**Background**

A university runs a course in which five students program a self-driving car. It wants a 1/10-scale off-road truck with lidar, built to order by a small workshop. Kit trucks go out of production, so the university wants drawings of every part that is not a catalogue item.

**Goals**

- Each student owns one function, and can load, test and swap its electronics without disturbing the others.
- A phone sends the destination and can stop the truck. It also stops by itself when a student's program hangs.
- It finds its way outdoors by position and heading.
- It sees obstacles all round to 5 m, at least five times a second. The scanner is a teaching subject, so its drive and angle measurement must be open to study and repair.
- It reaches 5 m/s on the level, climbs a 15 % ramp without a time limit, and runs 30 minutes on a charge.
- It turns round within 2 m and clears 15 mm door sills.
- It survives a head-on knock against a wall at 1 m/s.
- The drive battery changes by hand, without tools.

**Constraints**

- One truck a year, at no more than €8,000 to build, including everything made only for it.
- At most 4.5 kg ready to run. It is stored in a locker 700 × 350 × 350 mm inside.
- Dry ground with dust and grit; no rain.
- The department's stock must fit: short-course tyres 110 × 45 mm with 2.2 and 3.0 inch beads, 12 mm wheel hexes, standard-size steering servos, and 7.4 V packs of 155 × 45 × 25 mm or 139 × 47 × 25.1 mm.
- The electronics talk over CAN, which the course teaches, with a nine-pin D-sub socket for the bus analyser.
- Computing must keep running when the drive battery sags or is unplugged.

The designer's answer:

**What the ramp, the wall and the tyres ask**

I size everything at 4.5 kg, or 44 N. A 15 % ramp takes 6.5 N, and rolling drag, taken as 5 % of weight, adds 2.2 N, so the tyres must push 8.7 N continuously. A wall at 1 m/s means 2.25 J. If the front gives 20 mm, the force peaks at 2 × 2.25 / 0.02 = 225 N.

**Two driven wheels, with the motor behind them**

Four-wheel drive needs a second differential and a shaft past the battery. The rear wheels carry about 60 % of the weight, 26 N. Even at a friction of 0.5 on dust they push 13 N, so rear drive is enough.

The pack lies lengthwise in the middle, low in a tray whose floor is at 40 mm. With the same gear train turned forward, the motor would reach y = 264, while the tray ends at 280. The motor therefore hangs behind the axle, and the wheelbase stays at 335 mm.

**Gearing for ramp and speed**

A brushed 550 motor gives 0.045 N m continuously and 20,000 rpm free. A 16-tooth pinion, a 90-tooth spur and a 22 to 60 final pair give 15.3 to 1. At 90 % efficiency that is 0.62 N m at the axle, or 11.3 N at the 55 mm tyre radius. The free speed is 7.5 m/s.

Landing with the wheels spinning can load the gears beyond motor torque, so the spur sits in a slipper clutch. Its spring presses with 150 N: 150 × 0.35 × 12 mm × two faces gives 1.25 N m. That leaves 3.4 N m at the differential, or 1.7 N m a wheel. The half-shafts telescope on a nylon hexagon 8.5 across flats, which sees about 14 MPa (16T/πd³). The acetal spur sees 46 N at its teeth. The small gears are steel.

**Steering that survives a kerb**

The servo's 0.9 N m on a 20 mm horn pulls 45 N, which is 1.3 N m on the 29 mm arm of the bellcrank. Turning both front tyres on the spot takes up to 0.49 N m: 8.8 N a wheel, 28 mm from the raked kingpin's axis, at a friction of one. A sprung cam between arm and bellcrank gives at an estimated 0.6 N m, still to be tested. That is enough to steer, and it lets go before a kerb can load the servo fully. A rigid crank would pass every knock into the servo's gears.

The horn's 45° moves the link 14 mm and the crank 29°. The tie rods and the raked kingpins leave about 27° at the wheels, so the truck's middle turns at 335 / tan 27° = 657 mm.

**Sills and landings**

Each corner has one lower arm, an upper link and an oil damper with a coil spring. The damper strokes are 20 mm in front and 25 mm behind, and the wheels move about twice as far. At ride height the lowest point, under the front arms, is 19 mm up. About 18 mm of front bump travel remains, so a hard landing brings the nose almost to the floor.

**One truck, so no moulds**

A mould for the chassis tub alone could use up the €8,000. The tub, arms, gearbox, bumpers and wheels are therefore sintered from PA12 powder. This allows ribs, pockets and domes without draft or splits, but bearing seats and pin bores need boring or reaming afterwards. Flat pieces are laser-cut. Rods, dampers and steel shafts are turned, and the gears are hobbed. Four identical camber rods and five identical controller boards save drawings and set-ups.

The tub takes the wall's 225 N through two beams, each 4 mm thick and 23 mm deep. The bumper hoop lies 59 mm above their middle, so they see 225 × 59 / 705 mm³, about 19 MPa, plus 1 MPa of direct compression.

**Five students, five boards**

One large processor would be cheaper to wire, but five people cannot load it independently. Five identical controllers share a CAN bus on one carrier board: master, distance, position, phone bridge and motor. Each unplugs after its leads and four screws. Its two pin strips stand at right angles, so it goes on one way only.

Only the motor controller sends drive pulses. When they end, the speed controller goes to neutral and brakes. On their way the pulses pass a relay at the front of the deck. It opens at a switch on a hand-held radio transmitter, or when the transmitter's signal is lost. Two separate cells with 5 V converters feed the computing and the lidar, so the drive pack can sag without a reset.

**A scanner that can be opened**

A sealed scanner would hide what the course wants to show. I buy the ranging module and build its turntable. A belt from a small motor turns it at up to 10 revolutions a second, and a slotted sensor reads its angle.

A slip ring would make 36,000 turns an hour and wear. Two flat coils, 0.7 mm apart, carry the power instead, and an infrared lamp, not in the model yet, is to send the data down the hub. The beam is 203 mm above the floor, about 40 mm over the controllers' plugs.

The compass stands on a 25 mm mast at the front, below the beam and some 390 mm from the motor.

**Leads**

The drive battery's current runs under the deck through a 70 A fuse. The slipper lets go at about 63 A. Looms from the deck drop round its edges, most of them on the left, clear of the tyres at full bump.

**Assembly and service**

The front end and the rear end are built as modules, slid into pockets in the tub and screwed down. Most of the electronics are built on a 200 × 450 mm acrylic deck, which lifts off by four screws and its plugs. The antenna's spare lead, coiled in the tub, comes up with it. A strap with two spring clips holds the battery, and the pack comes out on the right.

**Check against the brief**

- **Separate functions, CAN and D-sub:** met for swapping boards, the bus and the socket; loading programs is to be tested with the software.
- **Phone's destination and stop, and hung program:** to be tested with the software. The speed controller's switch is under the deck, out of reach in a run, so the hand-held radio switch also cuts the drive pulses, independent of the five boards. Its reach, and the stop when its signal is lost, are to be tested.
- **Position and heading:** GPS and compass are fitted; accuracy to be tested, that of the heading with the servo working, about 130 mm from the compass.
- **Obstacles all round to 5 m, five times a second:** the rate is met, at 10 a second, and the range by the module's 6 m rating, though sunlight may shorten it and is to be tested. All-round sight is met for obstacles taller than 203 mm: everything round the turning head ends at 194 mm or lower, 203 − 194 = 9 mm under the beam. Lower obstacles are missed, as the sonar looks only ahead and 20° up: a lower sensor must be added, unless the university says that it doesn't need them seen. A 125 mm compass mast would hide about 3° to the front right, and radio leads looped over the lidar's motor would cut the beam behind, so both stay low.
- **Open scanner:** met for drive and angle.
- **5 m/s:** met by calculation, about 7 m/s.
- **15 % ramp:** met, 11.3 N against 8.7 N.
- **30 minutes:** to be tested. At continuous torque the motor draws about 13 A, and 7.6 Ah lasts 35 minutes.
- **Turning within 2 m:** met by calculation, about 1.75 m: the outer front wheel runs at √((657 + 124.5)² + 335²) = 850 mm, and half its tyre adds 22.5 mm.
- **15 mm sills:** met at ride height, 19 mm; not in full bump. The spring rates aren't set yet, and must be chosen so that the truck keeps 15 mm as it crosses.
- **Wall at 1 m/s:** to be tested. On the front of the hoop the sonar would stand about 19 mm ahead of it and touch first. Its bracket therefore reaches back from the hoop and holds it 25 mm further back, 25 − 19 = 6 mm behind the hoop's front, and 10 mm higher, to look over it. Echoes off the hoop are to be tested.
- **Battery by hand:** no tool is needed; the way out past the leads is to be tested.
- **4.5 kg:** met on an estimate of 3.7 kg.
- **Locker:** met, 566 × 299 × about 213 mm with the wheels straight, in 700 × 350 × 350 mm.
- **Stock tyres, hexes, servo and packs:** met for the hexes (12.2 mm sockets), the servo (41 × 20.6 mm bay) and the longer pack (156 mm of room). The wheel's inner bead seat is 74 mm across, but 3.0 inches are 76.2 mm: measure a stock tyre and correct the seat before release. The shorter pack has 17 mm of play lengthwise, held only by foam pads, and needs a spacer in the tray, which isn't drawn yet.
- **Computing without the drive battery:** met: each cell holds 3.7 × 2.2 = 8.1 Wh, and 30 minutes at its converter's full 5 W take 2.5 Wh plus losses.
- **Drawings of all made parts:** not shown here; each part needs its own before release.
- **€8,000:** not costed; the parts list must be priced before anything is ordered. Sintering without moulds, repeated parts and bought tyres serve it.

Other weak spots: a deck 480 mm long would reach 11 mm behind the rear bumper, and a wall behind would touch brittle acrylic first. At 450 mm it ends 19 mm inside the bumper; how far the bumper gives is to be tested. Braking is electrical only. In plain neutral the truck would roll on from 5 m/s for 5² / (2 × 0.05 × 9.81), about 25 m, so the speed controller is set to brake when the pulses end. Test that this neither locks the rear wheels, which would slew the truck, nor lets it creep down a 15 % ramp. Dust and grit are to be tested: the wheel and gearbox bearings are shielded and the spur gear is covered, but the shafts, the lidar and the boards have no seals. A stalled motor draws 85 A, only 1.2 times the fuse rating, so the fuse guards against short circuits and not against a stall. The motor controller's program therefore ends the drive pulses when the sensor at the left rear wheel shows no turning for one second under throttle; test that it does so before the motor overheats, and not in slow starts.

design.py (build123d, millimetres) builds the pieces and their assembly, and ends with product, the parts list, where each made piece names the folder of its shop programs. Its other words: bodies: what moves as one, the first standing still; joins: how the copies of a body hold; joints: a tree, each at 0 in the pose drawn; stops: copies that meet at the end of a range; loops: pins that close a linkage; couples: gears, screws, belts and cables; rolls: how it runs on the floor; springs: their two ends; cables: drawn only; order: each copy with the way it comes from, and how far; show: about six seconds of the product at work; along: threaded on before the wire is fixed; yearly: how many are made in a year; spec: the ratings, loads, sizes and flows of such a product; drives: what moves each axis. Part 1 of 4:

FILE: design.py
import math
from contextlib import contextmanager

from build123d import *


# The truck drives toward -y, +x is its left side, and the origin lies on the floor under the front axle.
WHEELBASE, HALF_TRACK, AXLE_Z = 335, 124.5, 55
TYRE_R, TREAD_PITCHES, SPOKES = 55, 28, 5
BEAD_IN_R, BEAD_OUT_R = 37, 28  # 3.0 and 2.2 inch short-course beads
FOAM_R, FOAM_T = 50.5, 25
WHEEL_HEX = 12  # 12 mm wheel hex, 5 mm axle and M4 nut of the 1/10 class
MAGNET_R, MAGNET_Z, MAGNETS, HALL_X = 30, 8, 4, 107

PILOT, CLEAR = 2.3, 3.2  # holes for 2.9 thread-forming screws in nylon
PLAY, LEAD = 0.3, 0.4  # between sintered nylon pieces that move; lead-in chamfers
PIN_D, PIN_BORE, INNER_GRIP, OUTER_GRIP, KINGPIN_GRIP = 3, 3.1, 44, 24, 30
CLIP_D, CLIP_GROOVE, PIN_END, PIN_FLOAT = 2.3, 0.65, 1.8, 0.2  # DIN 6799 groove; each clip stands this far off the sintered faces
BALL_D, BALL_W, ROD_END_L, ROD_END_DEPTH = 7, 8, 14, 7.2
LINK_D, LINK_END, RUN_OUT = 3.5, 9, 1.1
CAMBER_ROD_L, TIE_ROD_L, SERVO_ROD_L = 58.5, 82, 30
SMALL_BEARING, DIFF_BEARING, LIDAR_BEARING = (5, 11, 4), (10, 15, 4), (15, 24, 5)  # bore, outside, width
SHAFT_D, NYLON_PRESS = 4.98, 0.04
HUB_BEARINGS_X, HEX_X, HEX_L, HEX_BOSS, DRIVE_PIN_X = (108, 114), 118.1, 6.4, (6.6, 0.5), 119.6
AXLE_STEP_X, AXLE_END_X, NUT_X = 124, 136, 129.5

# Front suspension, as (x, v, w) in a frame that is kicked up about the front axle: v runs back along the hinge pins, w up the kingpins.
RAKE, CAMBER = 20, 3
FRONT = Plane(origin=(0, 0, AXLE_Z), x_dir=(1, 0, 0), z_dir=(0, math.sin(math.radians(RAKE)), math.cos(math.radians(RAKE))))
F_INNER, F_OUTER = (20, -25), (97, -15)  # hinge pins of the lower arm
F_CAMBER_IN, F_CAMBER_OUT, F_CAMBER_V = (24, -4), (96, 12), 9.5
F_DAMPER_TOP, F_DAMPER_ON_ARM, F_DAMPER_V = (29, 45), 36.5, -10.5
F_ARM_V, F_ARM_KEEL, F_LUGS_V, TIE_BAR_T = (-17.5, 14.7), 8.5, (-22.5, 20), 1.5
F_TOWER_V, F_TOWER_SCREW, F_MOUNT_SCREW = (-1, 5.5), (10, -3), (14, 45.5)
BULKHEAD_HALF, BULKHEAD_W, BULKHEAD_BACK, NOSE_W, NOSE_HALF = 15.2, -29.5, 17.5, 15, 20
NOSE_T, NOSE_TOP_W, POCKET_PLAY = 4, 36, 0.15  # floor and beams of the nose; bulkhead and gearbox in their pockets under the tub
NOSE_SCREW_X, NOSE_SCREWS_V, SKID_SCREW = 11, (-14, 11.5), (8, -6)
KINGPIN_X, KINGPIN_BOSS, KNUCKLE_HALF, ARM_T, FORK_GAP = 104, 9, 10.5, 8, 10.6
STEER_BALL, CRANK_BALL, CRANK_V = (102, 24, -3), (6, 27, -16), 50
SAVER_BALL, CRANK_W, SAVER_SPRING_W, SAVER_LIFT = (-29, CRANK_V, 2), (-12, -7, 21.5), (1.5, 17.5), 4.4
CAM_LOBES, CAM_R, CAM_RISE, CAM_H = 3, 8, 0.1, 5.3  # ramps of 41 degrees, as mm of rise a degree
CRANK_TUBE_D, CRANK_BORE, SAVER_WASHER, SAVER_GROOVE = 10, 5.1, (10, 16, 1), (8, 1.05)  # DIN 988 shim, DIN 6799 groove
POST_D, POST_SEAT, POST_FLANGE, POST_W, POST_BOSS_W = 4.95, 7, (12, 1.5), (-14.6, 35.1), (23.3, 38.3)
POST_GROOVE, SAVER_ROOM_D = (4, 0.75), 19  # DIN 6799 groove
SERVO_AT, SERVO_HOLES, SERVO_OFFSET, HORN_R, HORN_BALL_Z = (-42, 92, 60.5), (48, 10), 10.1, 20, 36  # standard servo bay

# Rear suspension, as (x, z)
R_INNER, R_OUTER = (22, 30), (108, 35.5)
R_CAMBER_IN, R_CAMBER_OUT, R_CAMBER_Y = (30, 66), (104, 73), 325
R_DAMPER_TOP, R_DAMPER_ON_ARM, R_DAMPER_Y = (36, 104), 48, 304
R_ARM_HALF, R_ARM_FRONT, R_TOWER_Y, R_MOUNT_SCREW = 16.2, -38.5, (314, 321), (14, 104)
R_TOWER_SCREW, R_TOWER_SEAT_Z, SPIGOT = (9, 72), 90, (6, 2)
TAIL_SCREWS, TAIL_Z, R_BUMPER_SCREW = [(x, y) for x in (-9, 9) for y in (300, 307.5)], 58, (9, 34)
JOINT_IN_X, JOINT_OUT_X, CROSS, FORK_DEPTH, YOKE_D, YOKE_BOSS, YOKE_L, YOKE_PIN = 35, 91, 9, 8.5, 18.5, 16.4, 17, 12.5
EAR_R, EAR_ROOT, EAR_FILLET = 4.1, 6, 1.5
CROSS_L, CROSS_PIN_D, CROSS_DOWEL_D, DOWEL_D, SPRING_PIN_L = 18, 4.5, 2.5, 2, 16
SPLINE_AF, SPLINE_END, SLEEVE_D = 8.5, 41, 13.5  # the half-shafts carry the slipper's 1.7 N m a wheel

# Dampers, measured down from the top eye
F_STROKE, R_STROKE = 20, 25
CAP_Z, CAP_END_Z, DIAPHRAGM_Z, FLANGE_Z, PISTON_TOP_Z = -6.5, -12.3, -14, -16, -14.3
DAMPER_BORE, PISTON_T, DAMPER_ROD_D, GLAND = 9, 4.2, 3.5, (2.2, 3.6, 1)  # wall, O-ring room, the screwed gland's floor
GLAND_THREAD, GLAND_NOSE, GLAND_D, ROD_CONE = (10, 0.5), 4.6, 12.6, 0.8
PISTON_HOLES, EYE_W, EYE_BORE, BUSH_L = (3.1, 1), 6, 5.1, 6.4
PISTON_RIM_T, PISTON_HUB_D = 2.4, 4.8  # as the bump rubber gives, the hub rises into the diaphragm's dome and the rim stays under its seat
SEAT_Z, SEAT_TOP_Z, ROD_FOOT_Z = 13.2, 15, 7.5  # up from the lower eye
BUMP_D, BUMP_T, PRELOAD_T = 8, 3, 2
SPRING_OD, SPRING_WIRE, SPRING_PILOT_R, SPRING_TOP_Z = 17, 1.4, 6.95, FLANGE_Z - PRELOAD_T
DAMPER_DEAD = PISTON_T + sum(GLAND) + BUMP_T + SEAT_TOP_Z - PISTON_TOP_Z  # on its bump rubber a damper is this and its stroke long
SLIPPER_SPRING, SAVER_SPRING = (8.6, 1.6, 10), (16, 1.5, SAVER_SPRING_W[1] - SAVER_SPRING_W[0])  # outside, wire, fitted

# Transmission: gears as (module, teeth), shafts as (y, z)
PINION, SPUR = (0.6, 16), (0.6, 90)
TOP_GEAR, IDLER, DIFF_GEAR = (0.6, 22), (0.6, 30), (0.6, 60)
SUN, PLANET, BACKLASH, GEAR_HALF = (0.5, 18), (0.5, 14), 0.06, 5
IDLER_WAY, TOP_WAY, MOTOR_WAY = 65, 27, -30  # each shaft's bearing from the one before
CASE_HALF, CASE_Y, CASE_FLOOR_Z, DIFF_ROOM_X, TOP_BEARINGS_X = 15.5, (296, 372), 26, 13.2, (6.5, -10)
IDLER_PIN_DEPTH, CASE_DOWEL, CASE_DOWEL_D, CASE_DOWEL_L = 11, (306, 44), 3, 10
PLATE_SCREWS, FOOT_SCREWS, COVER_SCREWS = [(343, 87), (360, 92), (359, 60)], [(302, 34), (358, 39)], [(341, 107.5), (410.5, 59)]
DIFF_D, DIFF_POCKET, DIFF_INSIDE, DIFF_RIM, DIFF_FACE, DIFF_SCREW_R = 33, 24.6, 7.6, 8.6, 10.6, 14.5
SUN_TEETH, PLANET_TEETH, JOURNAL_BORE = (2.5, 7.5), (-2, 7.5), 3.05
PLATE_T, COVER_R, MOTOR_PLATE_R, MOTOR_HOLES = 3, 30, 19, 25  # 540/550 motor face: two M3 holes 25 apart, 13 boss
SLIPPER_X, SLIPPER_D, SLIPPER_T, PAD_AF, PAD_T, SPUR_T, PAD_RECESS, FLATS_AF = 22, 34, 2.5, 34, 1, 6, 0.5, 4
FLATS_END, TOP_SHAFT_END, PINION_X, PINION_L, GRUB_Z, MOTOR_SHAFT_D = 35.5, 51, 20.5, 10.5, 2.4, 3.175

# Tub, guards and bumpers
TUB_Z, TUB_TOP, WALL = 52, 70, 2.5
TUB_EDGE = [(26, 52), (72, 76), (93, 150), (93, 258), (40, 287), (24, 293)]
TRAY, TRAY_Y, TRAY_Z, PACK = (50, 165), 195, 40, (45, 155, 25)  # bay for a two-cell stick pack
PACK_ROOM, PACK_RIBS_Y, END_RIB_H, FINGER_NOTCH = (47.6, 156), (-62, 0, 62), 6, (-55, -25)  # also takes the 139 x 47 x 25.1 ROAR hard case
PACK_PAD, SIDE_PAD_Y, TOP_PADS_Y, STRAP_GAP = (30, 12, 3), 30, (-40, 40), 2
STRAP_POSTS_Y, STRAP_POST_D, STRAP_T, R_CLIP_WIRE, R_CLIP_L = (107, 283), 8, 3, 1.6, 36
TRAY_BOSS = (28, 122, 76)
GUARD_SCREWS = [(85, 176), (85, 240)]
GUARD_EDGE, GUARD_Z = [(93.3, 156), (120, 178), (120, 246), (110, 256), (93.3, 256)], (49, 66)
BUMPER_FOOT, BUMPER_LEAN, BUMPER_TUBE, HOOP_TOP = (-87, 60), 17, (96, -99, 97), (-113, 123)
BUMPER_HOLES = [(11, 19.5, 12.5), (33, 19.5, 12.5), (53, 22, 12.5), (17, 7.2, 9.5)]  # x, height on the plate, diameter
BRACE_Z, BRACE_SCREW, R_BUMPER_TUBE = 70, (5.5, -77), (96, 445, 88)
ESC_EARS, ESC_EAR_Z, CELL, MOTOR_L = 46, 60, (40, 51.5, 10), 57
ESC_AT, CELLS_AT, SPLITTER_AT = (-56, 226), [(-56, 164), (54, 146)], (46, 97, 60)
FUSE_AT, FUSE_BOX, MAXI_FUSE = (-45, 262), (34, 18, 22), (29.2, 8.9, 12)  # ISO 8820-3 maxi blade
PACK_SOCKET, PACK_POLES = (-15, 61), [(-5.5, 5), (5.5, 6)]  # minus and plus as (place, diameter), which keys them

# Deck and electronics
DECK_HALF, DECK_Y, DECK_Z, DECK_T = 100, (-20, 430), 130, 3  # ends inside the rear bumper
POST_X, POSTS_Y = 56, (24, 359)  # all four deck screws lie clear of the carrier board
BOARD_T, PITCH, PIN_HOLE = 1.6, 2.54, 1
CARRIER_HALF, CARRIER_Y, CARRIER_GAP = 89, (35, 352), 6
MAST_AT = (-84, 40)
CARRIER_FEET = [MAST_AT, (84, 40), (-84, 140), (84, 140), (-84, 347), (84, 347), (0, 268)]
CONTROLLER, CONTROLLER_HOLE, STACK_H, SOCKET_H, STACK_PINS = (52, 80), (22, 36), 5, 3.5, 6
STACKS = [((-2, -37), 0), ((-8.5, 31), 90)]  # place and turn: the strips stand at right angles, so that a board goes on one way only
CONTROLLERS = {"position": (-48, 88), "distance": (60, 90), "bridge": (-60, 190), "motor": (60, 243), "master": (-50, 283)}
PLUGS_USED = {"position": (0, 1), "distance": (1, 2), "bridge": (1,), "motor": (0, 1, 2), "master": ()}
PLUG_PINS, PLUG_H, CONTROLLER_PLUGS = 4, 16, [(12, -10), (1, 28), (16, 28)]  # I2C or serial, serial, pulses
CARRIER_PLUGS = [(-60, 138), (22, 124), (-50, 42), (12, 279), (25, 279)]  # lamps, lidar supply and speed, compass supply, GPS, radio
DSUB_AT, BOOSTS_AT, GPS_AT, RADIO_AT = (3, 50), [(66, 157), (66, 184)], (14, 304), (50, 302)
CELL_PLUG = ((12, 19), (-2.9, 2.9), (8.6, 12.2))  # JST PH, two poles, in the boost board's socket
DISPLAY_AT, DISPLAY, DISPLAY_HOLES, DISPLAY_GAP = (33, 316), (95, 57), (88, 50), 20
SPLITTER, SPLITTER_HOLES, SPLITTER_PLUGS = (34, 22), [(-13, 0), (13, 0)], [(0, -6), (0, 0), (0, 6), (11.5, -8)]  # speed controller, servo, deck, radio stop
STOP_RECEIVER, STOP_RECEIVER_AT, STOP_RELAY, STOP_RELAY_AT = (22, 34, 12), (36, 4), (26, 36, 16), (80, 4)  # on the deck, beside the way to the D-sub socket
COIL_AT, COIL_SIZE, COIL_Z, COIL_TIE_WAY = (58, 216), (28, 42), (67, 94), 35  # spare antenna lead
LAMPS_X, ANTENNA_AT, SONAR_TILT, SONAR_DROP = (-78, 0, 78), (-20, 405), 20, 3.5
SONAR_SET = (18, 20)  # up and back from the hoop's front, square to and along the sonar's line of sight

# Lidar, measured from its axis and the underside of its base
LIDAR_Y, LIDAR_D, LIDAR_LEGS = 185, 70, [(-28, -28), (28, -28), (20, 42), (-20, 42)]
LEG_LOW, LEG_HIGH, LIDAR_BASE_T, LIDAR_CAP_Z, LIDAR_TOP = 25, 15, 5.3, 10, 30.5
LIDAR_MOTOR_Y, LIDAR_MOTOR_Z, LIDAR_SEAT_Z, LIDAR_LOOK, EYES_Y, EYES_Z = 50, 3.3, -3, 3, 18, 21
BELT_D, BELT_Z, BELT_BIG, BELT_SMALL, PULLEY_Z = 1.5, 7.9, 67.5, 10, (5.6, 10.6)
GROOVE_Z = (BELT_Z - 0.9, BELT_Z + 0.9)
CAP_SCREWS, CORE_SCREWS, COIL_D = (28, 3), [(-6, -12), (-6, 12)], (30, 42)
CIRCLIP_GROOVE, CIRCLIP_Z, SNAP_WIRE = 14.3, (LIDAR_SEAT_Z - 1.1, LIDAR_SEAT_Z), 2  # DIN 471 and DIN 7993 grooves
SNAP_Z = LIDAR_SEAT_Z + LIDAR_BEARING[2] + SNAP_WIRE / 2 + 0.05
LIDAR_PLUGS, LIDAR_EAR_T, LIDAR_SENSOR_X, MOTOR_PADS, COIL_WAY_X = [(-2, -26), (13, -26)], 2.8, 6.25, (8, 33), -25  # data, supply
HEAD_BOARD, HEAD_BOARD_Z, HEAD_COIL_X, CORE_PINS = ((-26, 15), (-17, 17)), LIDAR_CAP_Z + 4, -23, (6, -13)
CORE_Z = HEAD_BOARD_Z + BOARD_T

ADD, CUT = Mode.ADD, Mode.SUBTRACT
X, Y, Z = Vector(1, 0, 0), Vector(0, 1, 0), Vector(0, 0, 1)
V, W = FRONT.y_dir, FRONT.z_dir


def polar(r, angle, about=(0, 0)):
    return about[0] + r * math.cos(math.radians(angle)), about[1] + r * math.sin(math.radians(angle))


def centres(a, b):
    return a[0] * (a[1] + b[1]) / 2


def tip(gear):
    return gear[0] * (gear[1] + 2) / 2


def both(half):
    """An outline from its half on +x."""
    return [*half, *[(-x, y) for x, y in reversed(half)]]


def front(x, v, w):
    return FRONT.origin + X * x + V * v + W * w


def cambered(p):
    """Where (x, w) of a front hub lies once the wheel leans in about its centre."""
    return polar(math.dist(p, (HALF_TRACK, 0)), math.degrees(math.atan2(p[1], p[0] - HALF_TRACK)) + CAMBER, (HALF_TRACK, 0))


def along(a, b, distance):
    return tuple(p + (q - p) * distance / math.dist(a, b) for p, q in zip(a, b))


def pin_row(at, count, pitch=PITCH, turn=0):
    return [polar((k - (count - 1) / 2) * pitch, turn, at) for k in range(count)]


def shifted(points, by):
    return [(x + by[0], y + by[1]) for x, y in points]


DIFF_AT = (WHEELBASE, 48)
IDLER_AT = polar(centres(DIFF_GEAR, IDLER), IDLER_WAY, DIFF_AT)
TOP_AT = polar(centres(IDLER, TOP_GEAR), TOP_WAY, IDLER_AT)
MOTOR_AT = polar(centres(SPUR, PINION), MOTOR_WAY, TOP_AT)
MOTOR_SCREWS = [polar(MOTOR_HOLES / 2, MOTOR_WAY + turn, MOTOR_AT) for turn in (90, -90)]
PLANET_R = centres(SUN, PLANET)
PLANET_WAY = math.degrees(math.asin(centres(PLANET, PLANET) / 2 / PLANET_R))
PLANET_HOLES = [polar(PLANET_R, pair + side * PLANET_WAY) for pair in (0, 180) for side in (1, -1)]
DIFF_SCREWS = [polar(DIFF_SCREW_R, 45 + 90 * k) for k in range(4)]
RATIO = SPUR[1] / PINION[1] * DIFF_GEAR[1] / TOP_GEAR[1]
F_ARM_TIP = cambered(F_OUTER)
F_ARM_L, R_ARM_L = math.dist(F_INNER, F_ARM_TIP), math.dist(R_INNER, R_OUTER)
F_DAMPER_L = math.dist(F_DAMPER_TOP, along(F_INNER, F_ARM_TIP, F_DAMPER_ON_ARM))
R_DAMPER_L = math.dist(R_DAMPER_TOP, along(R_INNER, R_OUTER, R_DAMPER_ON_ARM))
F_SPRING_L, R_SPRING_L = (length + SPRING_TOP_Z - SEAT_Z for length in (F_DAMPER_L, R_DAMPER_L))
FLOOR_Z, PACK_TOP = TUB_Z + WALL, TRAY_Z + WALL + PACK[2]
STRAP_Z = PACK_TOP + STRAP_GAP
STRAP_CLIPS = [(Vector(0, y, STRAP_Z + STRAP_T + R_CLIP_WIRE / 2), way) for y, way in zip(STRAP_POSTS_Y, (Y, X))]
CARRIER_Z = DECK_Z + DECK_T + CARRIER_GAP
CARRIER_TOP = CARRIER_Z + BOARD_T
LIDAR_BOARD_Z = CARRIER_TOP + LEG_LOW
LIDAR_Z = LIDAR_BOARD_Z + BOARD_T + LEG_HIGH
DECK_SCREWS = [(x, y) for y in POSTS_Y for x in (-POST_X, POST_X)]
LEGS_AT = [(x, y + LIDAR_Y) for x, y in LIDAR_LEGS]
DISPLAY_LEGS = [(DISPLAY_AT[0] + i * DISPLAY_HOLES[0] / 2, DISPLAY_AT[1] + k * DISPLAY_HOLES[1] / 2) for i in (-1, 1) for k in (-1, 1)]
SERVO_SCREWS = [(SERVO_AT[0] + i * SERVO_HOLES[1] / 2, SERVO_AT[1] + SERVO_OFFSET + k * SERVO_HOLES[0] / 2) for i in (-1, 1) for k in (-1, 1)]
ESC_SCREWS = [(ESC_AT[0] + side * ESC_EARS / 2, ESC_AT[1]) for side in (-1, 1)]
CONTROLLER_HOLES = both([(CONTROLLER_HOLE[0], side * CONTROLLER_HOLE[1]) for side in (-1, 1)])
DSUB_PINS = pin_row((0, 1.42), 5, -2.77) + pin_row((0, -1.42), 4, -2.77)  # IEC 60807 right-angle socket that faces -y: pins 1 to 5 in the far row, from +x
DSUB_LOCKS = both([(12.5, 0)])
SONAR = Plane(origin=(0, *HOOP_TOP), x_dir=X, z_dir=(0, *polar(1, 180 - SONAR_TILT)))


# ---------------------------------------------------------------- features

def section(axis, at):
    """The sketch plane across an axis: (y, z) on x, (x, z) on y, (x, y) on z."""
    return {"x": Plane.YZ.offset(at), "y": Plane.XZ.offset(-at), "z": Plane.XY.offset(at)}[axis]


def pull(sketch, axis, span, mode):
    extrude(sketch, span[1] - span[0], dir={"x": X, "y": Y, "z": Z}[axis], mode=mode)


def prism(axis, points, span, r=0, mode=ADD):
    """A polygon with rounded corners, extruded along an axis."""
    with BuildSketch(section(axis, span[0])) as outline:
        Polygon(*points, align=None)
        if r:
            fillet(outline.vertices(), r)
    pull(outline.sketch, axis, span, mode)


def discs(axis, points, d, span, mode=ADD):
    """Round bosses or holes along an axis."""
    with BuildSketch(section(axis, span[0])) as outline:
        with Locations(*points):
            Circle(d / 2)
    pull(outline.sketch, axis, span, mode)


def lead_in(axis, points, d, at, way, size=LEAD):
    """Chamfers the mouths of holes that run from the face at toward way."""
    inward = {"x": X, "y": Y, "z": Z}[axis] * way
    with Locations(*(Plane(section(axis, at).from_local_coords(p), z_dir=inward) for p in points)):
        Cone(d / 2 + size, d / 2, size, align=(Align.CENTER, Align.CENTER, Align.MIN), mode=CUT)


def bores(axis, points, d, span):
    """Holes for a pin, with a lead-in at each end."""
    discs(axis, points, d, span, CUT)
    for at, way in zip(span, (1, -1)):
        lead_in(axis, points, d, at, way)


def web(axis, circles, span, mode=ADD):
    """A plate whose edge is stretched round circles (a, b, radius), listed anticlockwise."""
    pairs = list(zip(circles, circles[1:] + circles[:1]))
    normals = [math.degrees(math.atan2(q[1] - p[1], q[0] - p[0]) - math.acos((p[2] - q[2]) / math.dist(p[:2], q[:2]))) for p, q in pairs]
    with BuildSketch(section(axis, span[0])) as outline:
        with BuildLine():
            for k, (p, q) in enumerate(pairs):
                CenterArc(p[:2], p[2], normals[k - 1], (normals[k] - normals[k - 1]) % 360)
                Line(polar(p[2], normals[k], p), polar(q[2], normals[k], q))
        make_face()
    pull(outline.sketch, axis, span, mode)


def block(xs, ys, zs, r=0, mode=ADD, on=Plane.XY):
    with BuildSketch(on.offset(zs[0])) as outline:
        with Locations((sum(xs) / 2, sum(ys) / 2)):
            Rectangle(abs(xs[1] - xs[0]), abs(ys[1] - ys[0]))
        if r:
            fillet(outline.vertices(), r)
    extrude(outline.sketch, zs[1] - zs[0], mode=mode)


def rod(a, b, d, mode=ADD):
    way = Vector(b) - Vector(a)
    with BuildSketch(Plane(origin=a, z_dir=way)) as outline:
        Circle(d / 2)
    extrude(outline.sketch, way.length, mode=mode)


def hoop(points, d, r):
    """Round bar along a line with bent corners."""
    with BuildLine() as path:
        FilletPolyline(*points, radius=r)
    with BuildSketch(Plane(origin=points[0], z_dir=Vector(points[1]) - Vector(points[0]))) as outline:
        Circle(d / 2)
    sweep(outline.sketch, path.wire())


def spun(points, mode=ADD, rounds=()):
    """A profile of (radius, z) revolved about z; rounds are (corner, radius)."""
    with BuildSketch(Plane.XZ) as profile:
        Polygon(*points, align=None)
        for corner, r in rounds:
            fillet(profile.vertices().sort_by_distance((*corner, 0))[0], r)
    revolve(profile.sketch, Axis.Z, mode=mode)


def shaft(outside):
    """A solid of revolution from its outside line."""
    spun([(0, outside[0][1]), *outside, (0, outside[-1][1])])


def around(feature, count):
    """A circular pattern about z."""
    add([solid.rotate(Axis.Z, 360 / count * k, transform=True) for k in range(count) for solid in feature.solids()])


def hexagon(axis, across, span, mode=ADD):
    prism(axis, [polar(across / math.sqrt(3), 60 * k) for k in range(6)], span, mode=mode)


def cut_teeth(gear, span):
    """Involute gaps of 20 degrees, 2.25 modules deep, with a tooth on +x."""
    module, teeth = gear
    pitch, involute = module * teeth / 2, lambda a: math.degrees(math.tan(a) - a)
    base, root, top = pitch * math.cos(math.radians(20)), pitch - 1.25 * module, tip(gear) + 0.05
    half = lambda r: 90 / teeth - math.degrees(BACKLASH / 2 / pitch) + involute(math.radians(20)) - involute(math.acos(min(1, base / r)))
    low, step = max(base, root), 360 / teeth
    radii, edges = [low, (low + top) / 2, top], []
    for k in range(teeth):
        rising, falling = ([polar(r, k * step + side * half(r)) for r in radii] for side in (-1, 1))
        floor = [polar(root, k * step + half(low)), polar(root, (k + 1) * step - half(low))] if root < base else []
        gap = [falling[0], *floor, polar(low, (k + 1) * step - half(low))]
        edges += [Edge.make_three_point_arc(*rising), Edge.make_line(rising[-1], falling[-1]), Edge.make_three_point_arc(*falling), *map(Edge.make_line, gap, gap[1:])]
    gaps = Face(Wire.make_circle(top + module), [Wire(edges)])
    pull(Pos(0, 0, span[0]) * gaps, "z", span, CUT)


# ---------------------------------------------------------------- wheels

CENTRE_LUG = [(-5.2, 1.2), (-1.5, 1.5), (1.5, 0.2), (5, 0.6), (4.6, 3.4), (1.5, 6.6), (-4.6, 7.2)]  # round the tyre, across it
SHOULDER_LUG = [(1.8, 9.2), (7, 8.4), (10.4, 13.5), (10.4, 24), (2.8, 24), (2.8, 14.5)]
SIPE = [(5, 11.8), (6, 11.3), (7.3, 14), (7.3, 18), (6.1, 18), (6.1, 14.3)]


def crown(r, half):
    """The tread's line out to radius r and half a width, from one sidewall to the other."""
    ThreePointArc((r - 1.1, half - 6), (r, 0), (r - 1.1, 6 - half))
    for side in (1, -1):
        ThreePointArc((r - 1.1, side * (half - 6)), (r - 3.5, side * (half - 1.7)), (r - 8.5, side * half))
    return (r - 8.5, half), (r - 8.5, -half)


def make_tread_pitch():
    with BuildPart() as lugs:
        for side in (1, -1):
            for outline in (CENTRE_LUG, SHOULDER_LUG):
                prism("x", [(side * t, side * z) for t, z in outline], (46.8, TYRE_R + 1))
        with BuildSketch(Plane.XZ):
            with BuildLine():
                for outer, inner in zip(crown(TYRE_R, 22.5), crown(TYRE_R - 3, 21.3)):
                    Line(outer, inner)
            make_face()
        revolve(axis=Axis.Z, mode=Mode.INTERSECT)
        for side in (1, -1):
            prism("x", [(side * t, side * z) for t, z in SIPE], (TYRE_R - 3.4, TYRE_R + 1), mode=CUT)
    return lugs.part


def make_tyre():
    pitch = make_tread_pitch()
    with BuildPart() as tyre:
        with BuildSketch(Plane.XZ):
            with BuildLine():
                outside, inside = crown(TYRE_R - 2.2, 22), crown(TYRE_R - 4.2, 20)
                Polyline(outside[0], (42, 22.5), (40.5, 22.1), (34, 21.8), (31.1, 21), (31.1, 20), (BEAD_OUT_R, 20), (BEAD_OUT_R, 17), (31, 17), (34, 19.6), inside[0])  # outer wall and bead
                Polyline(outside[1], (39.6, -21.3), (39.6, -20), (BEAD_IN_R, -20), (BEAD_IN_R, -17), (40, -17), inside[1])  # inner bead
            make_face()
        revolve(axis=Axis.Z)
        around(pitch, TREAD_PITCHES)
    return tyre.part


def make_foam_insert():
    with BuildPart() as foam:
        spun([(BEAD_IN_R - 1, 0), (FOAM_R, 0), (FOAM_R, FOAM_T), (BEAD_IN_R - 1, FOAM_T)])
    return foam.part


def make_wheel():
    seat, face = HEX_X + HEX_L - HALF_TRACK, NUT_X - HALF_TRACK
    with BuildPart() as spoke:
        prism("y", [(7, 3), (26, 13.5), (26, 19.5), (16, 17), (7, 13)], (-3.8, 3.8))
        web("z", [(14, 0, 0.8), (22.5, 0, 1.4)], (12, 22), CUT)  # flute
    with BuildPart() as wheel:
        spun([(35, -21.5), (39.5, -21.5), (39.5, -20), (BEAD_IN_R, -20), (BEAD_IN_R, 10), (BEAD_IN_R + 1.2, 10), (BEAD_IN_R + 1.2, 11), (BEAD_IN_R - 1, 12), (BEAD_OUT_R, 10), (BEAD_OUT_R, 20), (31, 20), (31, 21.5), (27.5, 21.5), (25.5, 19), (25.5, MAGNET_Z), (35, MAGNET_Z)])
        shaft([(9, seat - 5), (9, 13), (8, 14)])
        around(spoke.part, SPOKES)
        hexagon("z", WHEEL_HEX + 0.2, (seat - 5, seat), CUT)
        lead_in("z", [(0, 0)], WHEEL_HEX + 0.2, seat - 5, 1, 1.2)
        discs("z", [(0, 0)], 4.3, (seat, face), CUT)
        discs("z", [(0, 0)], 12, (face, 20), CUT)
        discs("x", [(0, -5)], 2, (34, BEAD_IN_R + 1), CUT)  # the tyre breathes here
    return wheel.part


HEX_BORE, HEX_SLOT, HEX_SLOT_DEPTH = 5.05, 2.1, DRIVE_PIN_X + DOWEL_D / 2 - HEX_X
HEX_BACK = [(HEX_BOSS[0] / 2, 0), (HEX_BOSS[0] / 2, HEX_BOSS[1])]  # the boss bears on the bearing's inner ring alone
HEX_NOSE = [(WHEEL_HEX / 2 + 1.2, HEX_L - 1), (WHEEL_HEX / 2 - 0.3, HEX_L)]


def make_wheel_hex():
    with BuildPart() as driver:
        hexagon("z", WHEEL_HEX, (0, HEX_L))
        spun([(0, 0), *HEX_BACK, (HEX_NOSE[0][0], HEX_BOSS[1]), *HEX_NOSE, (0, HEX_L)], Mode.INTERSECT)
        discs("z", [(0, 0)], HEX_BORE, (0, HEX_L), CUT)
        block((-WHEEL_HEX, WHEEL_HEX), (-HEX_SLOT / 2, HEX_SLOT / 2), (0, HEX_SLOT_DEPTH), mode=CUT)  # slot for the drive pin
    return driver.part


AXLE_NOSE = [(SHAFT_D / 2, AXLE_STEP_X - 0.5), (2, AXLE_STEP_X), (2, AXLE_END_X - 0.5), (1.5, AXLE_END_X)]
FRONT_AXLE = [(3.2, HUB_BEARINGS_X[0] - 1.5), (3.2, HUB_BEARINGS_X[0]), (SHAFT_D / 2, HUB_BEARINGS_X[0]), *AXLE_NOSE]
REAR_AXLE = [(SHAFT_D / 2, JOINT_OUT_X + FORK_DEPTH + 0.5), *AXLE_NOSE]
REAR_AXLE_PINS = (JOINT_OUT_X + YOKE_PIN, DRIVE_PIN_X)


def make_front_axle():
    with BuildPart() as axle:
        shaft(FRONT_AXLE)
        discs("x", [(0, DRIVE_PIN_X)], DOWEL_D, (-3, 3), CUT)
    return axle.part


def make_rear_axle():
    with BuildPart() as axle:
        shaft(REAR_AXLE)
        discs("x", [(0, z) for z in REAR_AXLE_PINS], DOWEL_D, (-3, 3), CUT)
    return axle.part


# ---------------------------------------------------------------- suspension and steering

def arm_ends(length, inner):
    """The hinge tube and the fork of a lower arm, which lies along x."""
    tip, gap = length + (ARM_T + 0.6) / 2, FORK_GAP / 2
    discs("y", [(0, 0)], ARM_T + 1, inner)
    discs("y", [(length, 0)], ARM_T + 0.6, (-OUTER_GRIP / 2, OUTER_GRIP / 2))
    mouth = [(length - 9, gap), (tip - 1, gap), (tip + 1, gap + 2)]
    prism("z", mouth + [(x, -y) for x, y in reversed(mouth)], (-F_ARM_KEEL, F_ARM_KEEL), mode=CUT)
    bores("y", [(0, 0)], PIN_BORE, inner)
    for span in ((-OUTER_GRIP / 2, -gap), (gap, OUTER_GRIP / 2)):
        bores("y", [(length, 0)], PIN_BORE, span)


def eye_pocket(xs, y, thick, fore):
    """Takes a damper's ball between two cheeks; the screw comes through the front one."""
    block(xs[::2], (y - BALL_W / 2 - PLAY, y + BALL_W / 2), thick, 1, CUT)
    discs("y", [(xs[1], 0)], CLEAR, (fore, y), CUT)
    discs("y", [(xs[1], 0)], PILOT, (y, y + 14.5), CUT)


def make_left_front_arm():
    fore, aft, fork, eye, thick = *F_ARM_V, OUTER_GRIP / 2, F_DAMPER_ON_ARM, (-F_ARM_KEEL, ARM_T / 2)
    with BuildPart() as arm:
        prism("z", [(0, fore), (eye + 12, fore), (eye + 17, -fork), (F_ARM_L, -fork), (F_ARM_L, fork), (50, fork), (0, aft)], thick)
        prism("y", [(0, thick[1]), (0, -thick[1]), (7, thick[0]), (F_ARM_L - 22, thick[0]), (F_ARM_L - 4, -thick[1]), (F_ARM_L, -thick[1]), (F_ARM_L, thick[1])], F_ARM_V, mode=Mode.INTERSECT)
        eye_pocket((eye - 18, eye, eye + 8), F_DAMPER_V, thick, fore)
        for window in ([(6, -14), (15.5, -14), (15.5, 8)], [(6, -7), (13.5, 11), (6, 11.3)], [(19, -3.5), (31, -3.5), (31, 10), (19, 10.6)], [(42, -3.5), (52, -3.5), (52, 9), (42, 9.4)], [(55, -8.5), (65, -8.5), (55, 5)], [(65.5, -4), (65.5, 9), (56, 9)]):
            prism("z", window, thick, 0.8, CUT)
        arm_ends(F_ARM_L, F_ARM_V)
    return arm.part


def make_right_front_arm():
    left = make_left_front_arm()
    with BuildPart() as arm:
        mirror(left, Plane.XY)
    return arm.part


def make_rear_arm():
    half, fork, eye, thick = R_ARM_HALF, OUTER_GRIP / 2, R_DAMPER_ON_ARM, (-ARM_T / 2, ARM_T / 2)
    with BuildPart() as arm:
        prism("z", [(0, -half), (7, -half), (eye - 15, R_ARM_FRONT), (eye + 11, R_ARM_FRONT), (74, -fork), (R_ARM_L, -fork), (R_ARM_L, fork), (70, fork), (0, half)], thick)
        eye_pocket((eye - 11, eye, eye + 7), R_DAMPER_Y - WHEELBASE, thick, R_ARM_FRONT)
        for window in ([(56, -13), (70, -10), (73, 9), (56, 9.6)], [(53, -23), (63, -23), (67, -15), (53, -17)]):  # solid from the hinge to the damper, which stands ahead of the axle and twists the arm
            prism("z", window, thick, 0.8, CUT)
        for span in ((thick[0], -1.5), (1.5, thick[1])):  # the half-shaft's fork dips in here at full bump
            block((7, 29), (-9, 9), span, 3, CUT)
        arm_ends(R_ARM_L, (-half, half))
    return arm.part


def make_caster_block():
    boss, lug, gap = FORK_GAP / 2 - PLAY, KINGPIN_GRIP / 2, KNUCKLE_HALF + PLAY
    with BuildPart() as caster:
        prism("y", [(90, -12), (94, -17), (94.5, -17), (94.5, lug), (90, lug)], (-4.5, 4.5))
        discs("y", [F_OUTER], 7.6, (-boss, boss))
        discs("y", [F_CAMBER_OUT], 7.6, (BALL_W / 2 - F_CAMBER_V, F_CAMBER_V - BALL_W / 2))
        for span in ((-lug, -gap), (gap, lug)):
            web("z", [(KINGPIN_X, 0, 4.4), (94.6, 0, 4.2)], span)
            bores("z", [(KINGPIN_X, 0)], PIN_BORE, span)
        discs("z", [(KINGPIN_X, 0)], KINGPIN_BOSS + 2 * PLAY, (-gap, gap), CUT)
        bores("y", [F_OUTER], PIN_BORE, (-boss, boss))
        discs("y", [F_CAMBER_OUT], PILOT, (-6, 6), CUT)
    return caster.part


def hub_seats(start):
    """Two bearing seats along x with a shoulder between them; the inner one begins at start."""
    _, outside, width = SMALL_BEARING
    for face, floor in ((start, HUB_BEARINGS_X[0] + width), (HUB_BEARINGS_X[1] + width, HUB_BEARINGS_X[1])):
        discs("x", [(0, 0)], outside - NYLON_PRESS, sorted((face, floor)), CUT)
        lead_in("x", [(0, 0)], outside - NYLON_PRESS, face, 1 if face < floor else -1)
    discs("x", [(0, 0)], outside - 1.6, (start, HUB_BEARINGS_X[1]), CUT)


KNUCKLE_X = (KINGPIN_X - KINGPIN_BOSS / 2 + 0.3, HUB_BEARINGS_X[1] + SMALL_BEARING[2])


def make_left_knuckle():
    x, v, w = STEER_BALL
    half, seat = KNUCKLE_HALF, HUB_BEARINGS_X[0] - LEAD
    with BuildPart() as knuckle:
        discs("x", [(0, 0)], 16, KNUCKLE_X)
        discs("z", [(KINGPIN_X, 0)], KINGPIN_BOSS, (-half, half))
        prism("y", [(KINGPIN_X, -half), (109, -half), (116, -7), (116, 7), (109, half), (KINGPIN_X, half)], (-3, 3))  # ribs outboard of the kingpin's boss
        web("z", [(KINGPIN_X + 1.5, 6, 4.5), (x, v, 3.2)], (w + BALL_W / 2 + 0.5, 5.5))  # steering arm
        discs("z", [(x, v)], 7, (w + BALL_W / 2, 9))
        discs("x", [(0, 0)], SMALL_BEARING[1] - NYLON_PRESS + 2 * LEAD, (KNUCKLE_X[0] - 1, seat), CUT)  # the inner bearing slips through here to its seat
        hub_seats(seat)
        bores("z", [(KINGPIN_X, 0)], PIN_BORE, (-half, half))
        discs("z", [(x, v)], PILOT, (w, 10), CUT)
    return knuckle.part


def make_right_knuckle():
    left = make_left_knuckle()
    with BuildPart() as knuckle:
        mirror(left, Plane.YZ)
    return knuckle.part


CARRIER_X = (HUB_BEARINGS_X[0], KNUCKLE_X[1])


def make_hub_carrier():
    pin, ball = (R_OUTER[0], R_OUTER[1] - AXLE_Z), (R_CAMBER_OUT[0], R_CAMBER_OUT[1] - AXLE_Z)
    boss, face = FORK_GAP / 2 - PLAY, WHEELBASE - R_CAMBER_Y - BALL_W / 2
    with BuildPart() as carrier:
        discs("x", [(0, 0)], 17, CARRIER_X)
        prism("y", [(108.5, -8), (106, -17), (110, -20), (116, -8), (116, 8), (114, MAGNET_R), (108.5, MAGNET_R), (103, 19), (108.5, 9)], (-3.2, 3.2))
        discs("y", [pin], 8, (-boss, boss))
        discs("y", [ball], 7.6, (-face, face))
        discs("x", [(0, MAGNET_R)], 7.4, (108, 117))  # sleeve for the speed sensor
        hub_seats(CARRIER_X[0])
        discs("x", [(0, MAGNET_R)], 4.1, (107, 118), CUT)
        bores("y", [pin], PIN_BORE, (-boss, boss))
        discs("y", [ball], PILOT, (-7, 7), CUT)
    return carrier.part


def hinge_pin(grip):
    r, groove, clip = PIN_D / 2, CLIP_D / 2, grip / 2 + PIN_FLOAT
    half = [(r, clip), (groove, clip), (groove, clip + CLIP_GROOVE), (r, clip + CLIP_GROOVE), (r, clip + PIN_END - 0.3), (r - 0.3, clip + PIN_END)]
    with BuildPart() as pin:
        shaft([(r, -z) for r, z in reversed(half)] + half)
    return pin.part


def make_inner_pin():
    return hinge_pin(INNER_GRIP)


def make_outer_pin():
    return hinge_pin(OUTER_GRIP)


def make_kingpin():
    return hinge_pin(KINGPIN_GRIP)


def m3_end(end, length, cone=0):
    """A rod's threaded end, from its shoulder out to z = end."""
    return [(LINK_D / 2, end - length - cone), (1.5, end - length), (1.5, end - 0.4), (1.1, end)]


def link_rod(length):
    half = m3_end(length / 2, LINK_END)
    with BuildPart() as link:
        shaft([(r, -z) for r, z in reversed(half)] + half)
        discs("x", [(0, 0)], 1.5, (-2, 2), CUT)  # tommy hole; both threads right-handed
    return link.part


def make_camber_rod():
    return link_rod(CAMBER_ROD_L)


def make_tie_rod():
    return link_rod(TIE_ROD_L)


def make_servo_rod():
    return link_rod(SERVO_ROD_L)


def make_bulkhead():
    fore, aft = F_LUGS_V
    posts = [(x, NOSE_SCREWS_V[0]) for x in (-NOSE_SCREW_X, NOSE_SCREW_X)]
    with BuildPart() as bulkhead:
        block((-BULKHEAD_HALF, BULKHEAD_HALF), F_LUGS_V, (BULKHEAD_W, -19))
        for span in ((fore, F_ARM_V[0] - PLAY), (F_ARM_V[1] + PLAY, aft)):
            web("y", [(-F_INNER[0], F_INNER[1], 4.5), (*F_INNER, 4.5)], span)
            bores("y", both([F_INNER]), PIN_BORE, span)
        discs("z", posts, 8, (-19, NOSE_W))
        block((-NOSE_SCREW_X, NOSE_SCREW_X), (NOSE_SCREWS_V[0] - 1.5, NOSE_SCREWS_V[0] + 1.5), (-19, NOSE_W))
        block((-BULKHEAD_HALF, BULKHEAD_HALF), (F_TOWER_V[1], BULKHEAD_BACK), (-19, NOSE_W), 2)
        block((-5, 5), (8, 18), (-16, 12), mode=CUT)
        discs("y", both([F_TOWER_SCREW]), CLEAR, (0, aft), CUT)
        discs("z", both([(NOSE_SCREW_X, v) for v in NOSE_SCREWS_V]), PILOT, (NOSE_W - 11, NOSE_W), CUT)
        discs("z", both([SKID_SCREW]), PILOT, (BULKHEAD_W, -19), CUT)
    return bulkhead.part


def make_tie_bar():
    with BuildPart() as bar:
        web("z", [(-F_INNER[0], 0, 4.3), (F_INNER[0], 0, 4.3)], (0, TIE_BAR_T))
        discs("z", both([(F_INNER[0], 0)]), CLEAR, (0, TIE_BAR_T), CUT)
    return bar.part


def make_front_tower():
    fore, aft = F_TOWER_V
    with BuildPart() as tower:
        prism("y", both([(30, -10), (30, 4), (27, 14), (27, 33), (35, 41), (35, 50)]), F_TOWER_V, 3)
        prism("y", both([(NOSE_HALF + PLAY, NOSE_W - PLAY), (NOSE_HALF + PLAY, 30)]), F_TOWER_V, mode=CUT)  # the tub's nose passes through
        for pocket in (both([(20, 33), (20, 40)]), both([(23, 3), (22, 11)])):
            prism("y", pocket, (fore, aft - 2.5), 1.5, CUT)
        discs("y", both([F_DAMPER_TOP]), 8.6, (F_DAMPER_V + BUSH_L / 2, fore))
        discs("y", both([F_CAMBER_IN, F_TOWER_SCREW]), 7, (fore - 2.5, fore))
        discs("y", both([F_CAMBER_IN, F_TOWER_SCREW, F_DAMPER_TOP]), PILOT, (-10, aft), CUT)
        discs("y", both([F_MOUNT_SCREW]), CLEAR, F_TOWER_V, CUT)
    return tower.part


def make_rear_tower():
    fore, aft = R_TOWER_Y
    with BuildPart() as tower:
        prism("y", both([(36, TAIL_Z), (36, 72), (30, 84), (42, 99), (42, 110)]), R_TOWER_Y, 3)
        prism("y", both([(CASE_HALF + 0.5, TAIL_Z), (CASE_HALF + 0.5, 66.5)]), R_TOWER_Y, mode=CUT)  # arch over the gearbox
        prism("y", both([(16, R_TOWER_SEAT_Z + 1), (22, 98)]), R_TOWER_Y, 2, CUT)
        discs("y", both([R_DAMPER_TOP]), 8.6, (R_DAMPER_Y + BUSH_L / 2, fore))
        discs("y", both([R_CAMBER_IN]), 7, (fore - 2, fore))
        discs("y", both([R_CAMBER_IN, R_DAMPER_TOP]), PILOT, (R_DAMPER_Y, aft), CUT)
        discs("y", both([R_MOUNT_SCREW, R_TOWER_SCREW]), CLEAR, R_TOWER_Y, CUT)
        discs("y", both([R_TOWER_SCREW]), SPIGOT[0] + PLAY, (aft - SPIGOT[1] - PLAY, aft), CUT)  # sockets for the gearbox's spigots
        lead_in("y", both([R_TOWER_SCREW]), SPIGOT[0] + PLAY, aft, -1)
    return tower.part


def deck_posts(y, foot, screw_y):
    for x in (-POST_X, POST_X):
        block((x - 4, x + 4), (y - 4.5, y + 4.5), (foot, DECK_Z), 2.5)
    discs("z", both([(POST_X, screw_y)]), PILOT, (DECK_Z - 11, DECK_Z), CUT)


def make_front_body_mount():
    v, (x, w) = F_TOWER_V[1], F_MOUNT_SCREW
    with BuildPart() as mount:
        block((-POST_X - 5, POST_X + 5), (v, v + 7), (w - 4.5, w + 4.5), 2, on=FRONT)
        for side in (-1, 1):
            rod(front(side * x, v, w), front(side * x, v + 7, w), PILOT, CUT)
        deck_posts(POSTS_Y[0], 93, POSTS_Y[0])
    return mount.part


def make_rear_body_mount():
    y, z = R_TOWER_Y[1], R_MOUNT_SCREW[1]
    with BuildPart() as mount:
        block((-POST_X - 3, POST_X + 3), (y, y + 7), (z - 4.5, z + 4.5), 2)
        discs("y", both([R_MOUNT_SCREW]), PILOT, (y, y + 7), CUT)
        for x in (-POST_X, POST_X):  # the deck lies on these arms, which carry its screws out behind the carrier board
            prism("x", [(y + 4, z + 2), (y + 15, DECK_Z - 13), (POSTS_Y[1] + 4.5, DECK_Z - 13), (POSTS_Y[1] + 4.5, DECK_Z), (y + 4, DECK_Z)], (x - 3.5, x + 3.5))
        deck_posts(y + 3.5, z - 6, POSTS_Y[1])
    return mount.part


def make_saver_cam(r, high):
    """Lobes whose flanks are screw ramps, so that the spring turns the arm back from any angle that it can reach."""
    with BuildPart() as lobe:
        for rise in (0, 1.4, 2.8, 4.2, 5.6):
            half = 180 / CAM_LOBES - 2 - rise / CAM_RISE
            with BuildSketch(Plane.XY.offset(CRANK_W[1] + rise)):
                Polygon(polar(4, -half), polar(2.5 * CAM_R, -half), polar(2.5 * CAM_R, half), polar(4, half), align=None)
        loft()
        discs("z", [(0, 0)], 2 * r, (CRANK_W[1] - 1, CRANK_W[1] + high), Mode.INTERSECT)
    with BuildPart() as cam:
        around(lobe.part, CAM_LOBES)
    return cam.part


SAVER_CLIP_W = SAVER_SPRING_W[1] + SAVER_WASHER[2]


def make_bellcrank():
    low, high, top = CRANK_W
    balls, cam = both([(CRANK_BALL[0], CRANK_BALL[1] - CRANK_V)]), make_saver_cam(CAM_R, CAM_H)
    r, groove, clip = CRANK_TUBE_D / 2, SAVER_GROOVE[0] / 2, (SAVER_CLIP_W, SAVER_CLIP_W + SAVER_GROOVE[1])
    with BuildPart() as crank:
        web("z", [(0, 0, CAM_R + 0.5), (*balls[1], 3.2), (*balls[0], 3.2)], (low + 1, high))
        discs("z", balls, 6.8, (low, high + 3))
        shaft([(r, low), (r, clip[0]), (groove, clip[0]), (groove, clip[1]), (r, clip[1]), (r, top - LEAD), (r - LEAD, top)])
        add(cam)
        bores("z", [(0, 0)], CRANK_BORE, (low, top))
        discs("z", balls, PILOT, (low, 0), CUT)
    return crank.part


def make_saver_arm():
    ball, face, foot = (SAVER_BALL[0], 0), SAVER_BALL[2] - BALL_W / 2, CRANK_W[1] + PLAY
    cam, stop = make_saver_cam(CAM_R + PLAY, CAM_H + 0.2), SAVER_SPRING_W[1] - SAVER_LIFT
    with BuildPart() as saver:
        shaft([(CAM_R + 2, foot), (CAM_R + 2, SAVER_SPRING_W[0]), (6.3, SAVER_SPRING_W[0]), (6.3, stop)])  # the sleeve meets the washer before the lobes part
        web("z", [(0, 0, CAM_R + 1), (*ball, 3.2)], (foot + 0.2, face - 1))
        discs("z", [ball], 6.8, (face - 8, face))
        discs("z", [(0, 0)], CRANK_TUBE_D + PLAY, (foot, stop), CUT)
        add(cam, mode=CUT)
        discs("z", [ball], PILOT, (face - 8, face), CUT)
    return saver.part


POST_CLIP_W, POST_COLLAR_W = CRANK_W[0] - PLAY, POST_BOSS_W[0] - POST_FLANGE[1]
POST_JOURNAL = [(POST_D / 2 - LEAD, POST_W[0]), (POST_D / 2, POST_W[0] + LEAD), (POST_D / 2, POST_COLLAR_W), (POST_FLANGE[0] / 2, POST_COLLAR_W)]
POST_SPIGOT = [(POST_FLANGE[0] / 2, POST_BOSS_W[0]), (POST_SEAT / 2 - 0.02, POST_BOSS_W[0]), (POST_SEAT / 2 - 0.02, POST_W[1] - LEAD), (POST_SEAT / 2 - 0.02 - LEAD, POST_W[1])]
POST_TAP = (9.8, 11.3)  # thread, drilled


def make_steering_post():
    with BuildPart() as post:
        shaft(POST_JOURNAL + POST_SPIGOT)
        groove, low = POST_GROOVE[0] / 2, POST_CLIP_W - POST_GROOVE[1]
        spun([(groove, low), (POST_D, low), (POST_D, POST_CLIP_W), (groove, POST_CLIP_W)], CUT)
        discs("z", [(0, 0)], 3, (POST_W[1] - POST_TAP[0], POST_W[1]), CUT)
        discs("z", [(0, 0)], 2.5, (POST_W[1] - POST_TAP[1], POST_W[1]), CUT)
    return post.part


# ---------------------------------------------------------------- dampers

def damper_floor(stroke):
    return PISTON_TOP_Z - PISTON_T - stroke


def damper_nose(stroke):
    """The thread for the gland, between a pilot and a relief."""
    (d, pitch), end = GLAND_THREAD, damper_floor(stroke) - sum(GLAND[:2])
    r, root, top = d / 2, d / 2 - 0.35, end + GLAND_NOSE
    return [(root, end), (root, end + 1.4), (r, end + 1.75), (r, top - 2 * pitch), (root, top - 2 * pitch), (root, top)]


def damper_outside(stroke):
    return [(6, damper_nose(stroke)[-1][1]), (6, SPRING_TOP_Z - 4), (SPRING_PILOT_R, SPRING_TOP_Z - 3), (SPRING_PILOT_R, FLANGE_Z), (8.7, FLANGE_Z), (8.7, FLANGE_Z + 1.5), (8, FLANGE_Z + 1.5), (8, CAP_Z)]

def damper_body(stroke):
    floor = damper_floor(stroke)
    end = floor - sum(GLAND[:2])
    with BuildPart() as body:
        shaft(damper_nose(stroke) + damper_outside(stroke))
        for d, span in ((12, (CAP_END_Z, CAP_Z)), (11, (DIAPHRAGM_Z, CAP_Z)), (DAMPER_BORE, (floor, CAP_Z)), (DAMPER_ROD_D + 0.1, (end, floor)), (6, (end, floor - GLAND[0]))):
            discs("z", [(0, 0)], d, span, CUT)  # M12 x 1, diaphragm seat, cylinder, rod guide, O-ring room
        lead_in("z", [(0, 0)], 6, end, 1)
    return body.part


def make_front_damper_body():
    return damper_body(F_STROKE)


def make_rear_damper_body():
    return damper_body(R_STROKE)


CAP_SHOULDER = -4.7
CAP_TOP = [(8, CAP_Z), (8, CAP_SHOULDER - 0.8), (7.2, CAP_SHOULDER), (5, CAP_SHOULDER), (5, 2.2), (2.6, 4.6)]
CAP_SPIGOT = [(5.3, CAP_END_Z), (5.3, CAP_END_Z + 1), (6, CAP_END_Z + 1.7), (6, CAP_Z - 1.6), (5.3, CAP_Z - 1.6), (5.3, CAP_Z)]
CAP_ROOM, CAP_VENT = (8, 6.3), 1.5  # the diaphragm rolls into this room as the rod comes in, and the air leaves through the eye


def make_damper_cap():
    with BuildPart() as cap:
        shaft(CAP_SPIGOT + CAP_TOP)
        for side in (-1, 1):
            block((-6, 6), (side * EYE_W / 2, side * 6), (CAP_SHOULDER, 5), mode=CUT)
        discs("y", [(0, 0)], EYE_BORE, (-4, 4), CUT)
        discs("z", [(0, 0)], CAP_ROOM[0], (CAP_END_Z, CAP_END_Z + CAP_ROOM[1]), CUT)
        discs("z", [(0, 0)], CAP_VENT, (CAP_END_Z, 0), CUT)
    return cap.part


def ring(outside, bore):
    with BuildPart() as piece:
        spun([(bore / 2, outside[0][1]), *outside, (bore / 2, outside[-1][1])])
    return piece.part


GLAND_H = GLAND[2] + GLAND_NOSE - 0.1
SEAL_PLUG = [(GLAND_D / 2 - LEAD, 0), (GLAND_D / 2, LEAD), (GLAND_D / 2, GLAND_H)]
GLAND_TAP = GLAND[2] + 1.6 * GLAND_THREAD[1]
DAMPER_BUSH = [(4, -1), (4, 0), (2.5, 0), (2.5, BUSH_L - 0.3), (2.2, BUSH_L)]
PISTON = [(DAMPER_BORE / 2 - 0.05, 0), (DAMPER_BORE / 2 - 0.05, PISTON_RIM_T - 0.3), (DAMPER_BORE / 2 - 0.35, PISTON_RIM_T), (PISTON_HUB_D / 2, PISTON_RIM_T), (PISTON_HUB_D / 2, PISTON_T)]


def make_seal_plug():  # a knurled gland that screws on after the rod and its seals
    with BuildPart() as gland:
        shaft(SEAL_PLUG)
        discs("z", [(0, 0)], GLAND_THREAD[0], (GLAND_TAP, GLAND_H), CUT)
        discs("z", [(0, 0)], GLAND_THREAD[0] - GLAND_THREAD[1], (GLAND[2], GLAND_H), CUT)
        discs("z", [(0, 0)], DAMPER_ROD_D + 0.1, (0, GLAND_H), CUT)
    return gland.part


def make_bump_rubber():  # grips the rod
    return ring([(BUMP_D / 2, 0), (BUMP_D / 2, BUMP_T)], DAMPER_ROD_D)


def make_preload_clip():  # more or fewer of these set the ride height
    with BuildPart() as clip:
        discs("z", [(0, 0)], SPRING_OD + 0.4, (0, PRELOAD_T))
        discs("z", [(0, 0)], 2 * SPRING_PILOT_R + 0.1, (0, PRELOAD_T), CUT)
        jaw = SPRING_PILOT_R - 0.8
        prism("z", both([(jaw, 0), (jaw, 4.2), (jaw + 3, 9)]), (0, PRELOAD_T), mode=CUT)
    return clip.part


def make_damper_bush():
    return ring(DAMPER_BUSH, 3)


def make_piston():
    with BuildPart() as piston:
        shaft(PISTON)
        discs("z", [(0, 0)], 3, (0, PISTON_T), CUT)
        discs("z", [(0, 0)], 3.05, (0, RUN_OUT), CUT)  # clears the thread's run-out
        discs("z", both([(PISTON_HOLES[0], 0)]), PISTON_HOLES[1], (0, PISTON_RIM_T), CUT)
    return piston.part


def rod_top(stroke):
    return DAMPER_DEAD + stroke + PISTON_TOP_Z


def damper_rod(stroke):
    with BuildPart() as piece:
        shaft([(r, -z) for r, z in reversed(m3_end(-ROD_FOOT_Z, SEAT_TOP_Z - ROD_FOOT_Z, ROD_CONE))] + m3_end(rod_top(stroke), PISTON_T))  # the seals slide on over the cone
    return piece.part


def make_front_damper_rod():
    return damper_rod(F_STROKE)


def make_rear_damper_rod():
    return damper_rod(R_STROKE)


def make_spring_seat():
    with BuildPart() as seat:
        spun([(2.9, 11.8), (8, 11.8), (8.8, 12.4), (8.8, SEAT_Z), (SPRING_PILOT_R, SEAT_Z), (SPRING_PILOT_R, SEAT_TOP_Z), (1.6, SEAT_TOP_Z), (1.6, ROD_END_L), (2.9, ROD_END_L)])
    return seat.part


def coil(outside, wire, length):
    return ring([(outside / 2, 0), (outside / 2, length)], outside - 2 * wire)


def make_front_spring():
    return coil(SPRING_OD, SPRING_WIRE, F_SPRING_L)


def make_rear_spring():
    return coil(SPRING_OD, SPRING_WIRE, R_SPRING_L)


def make_slipper_spring():
    return coil(*SLIPPER_SPRING)


def make_saver_spring():
    return coil(*SAVER_SPRING)
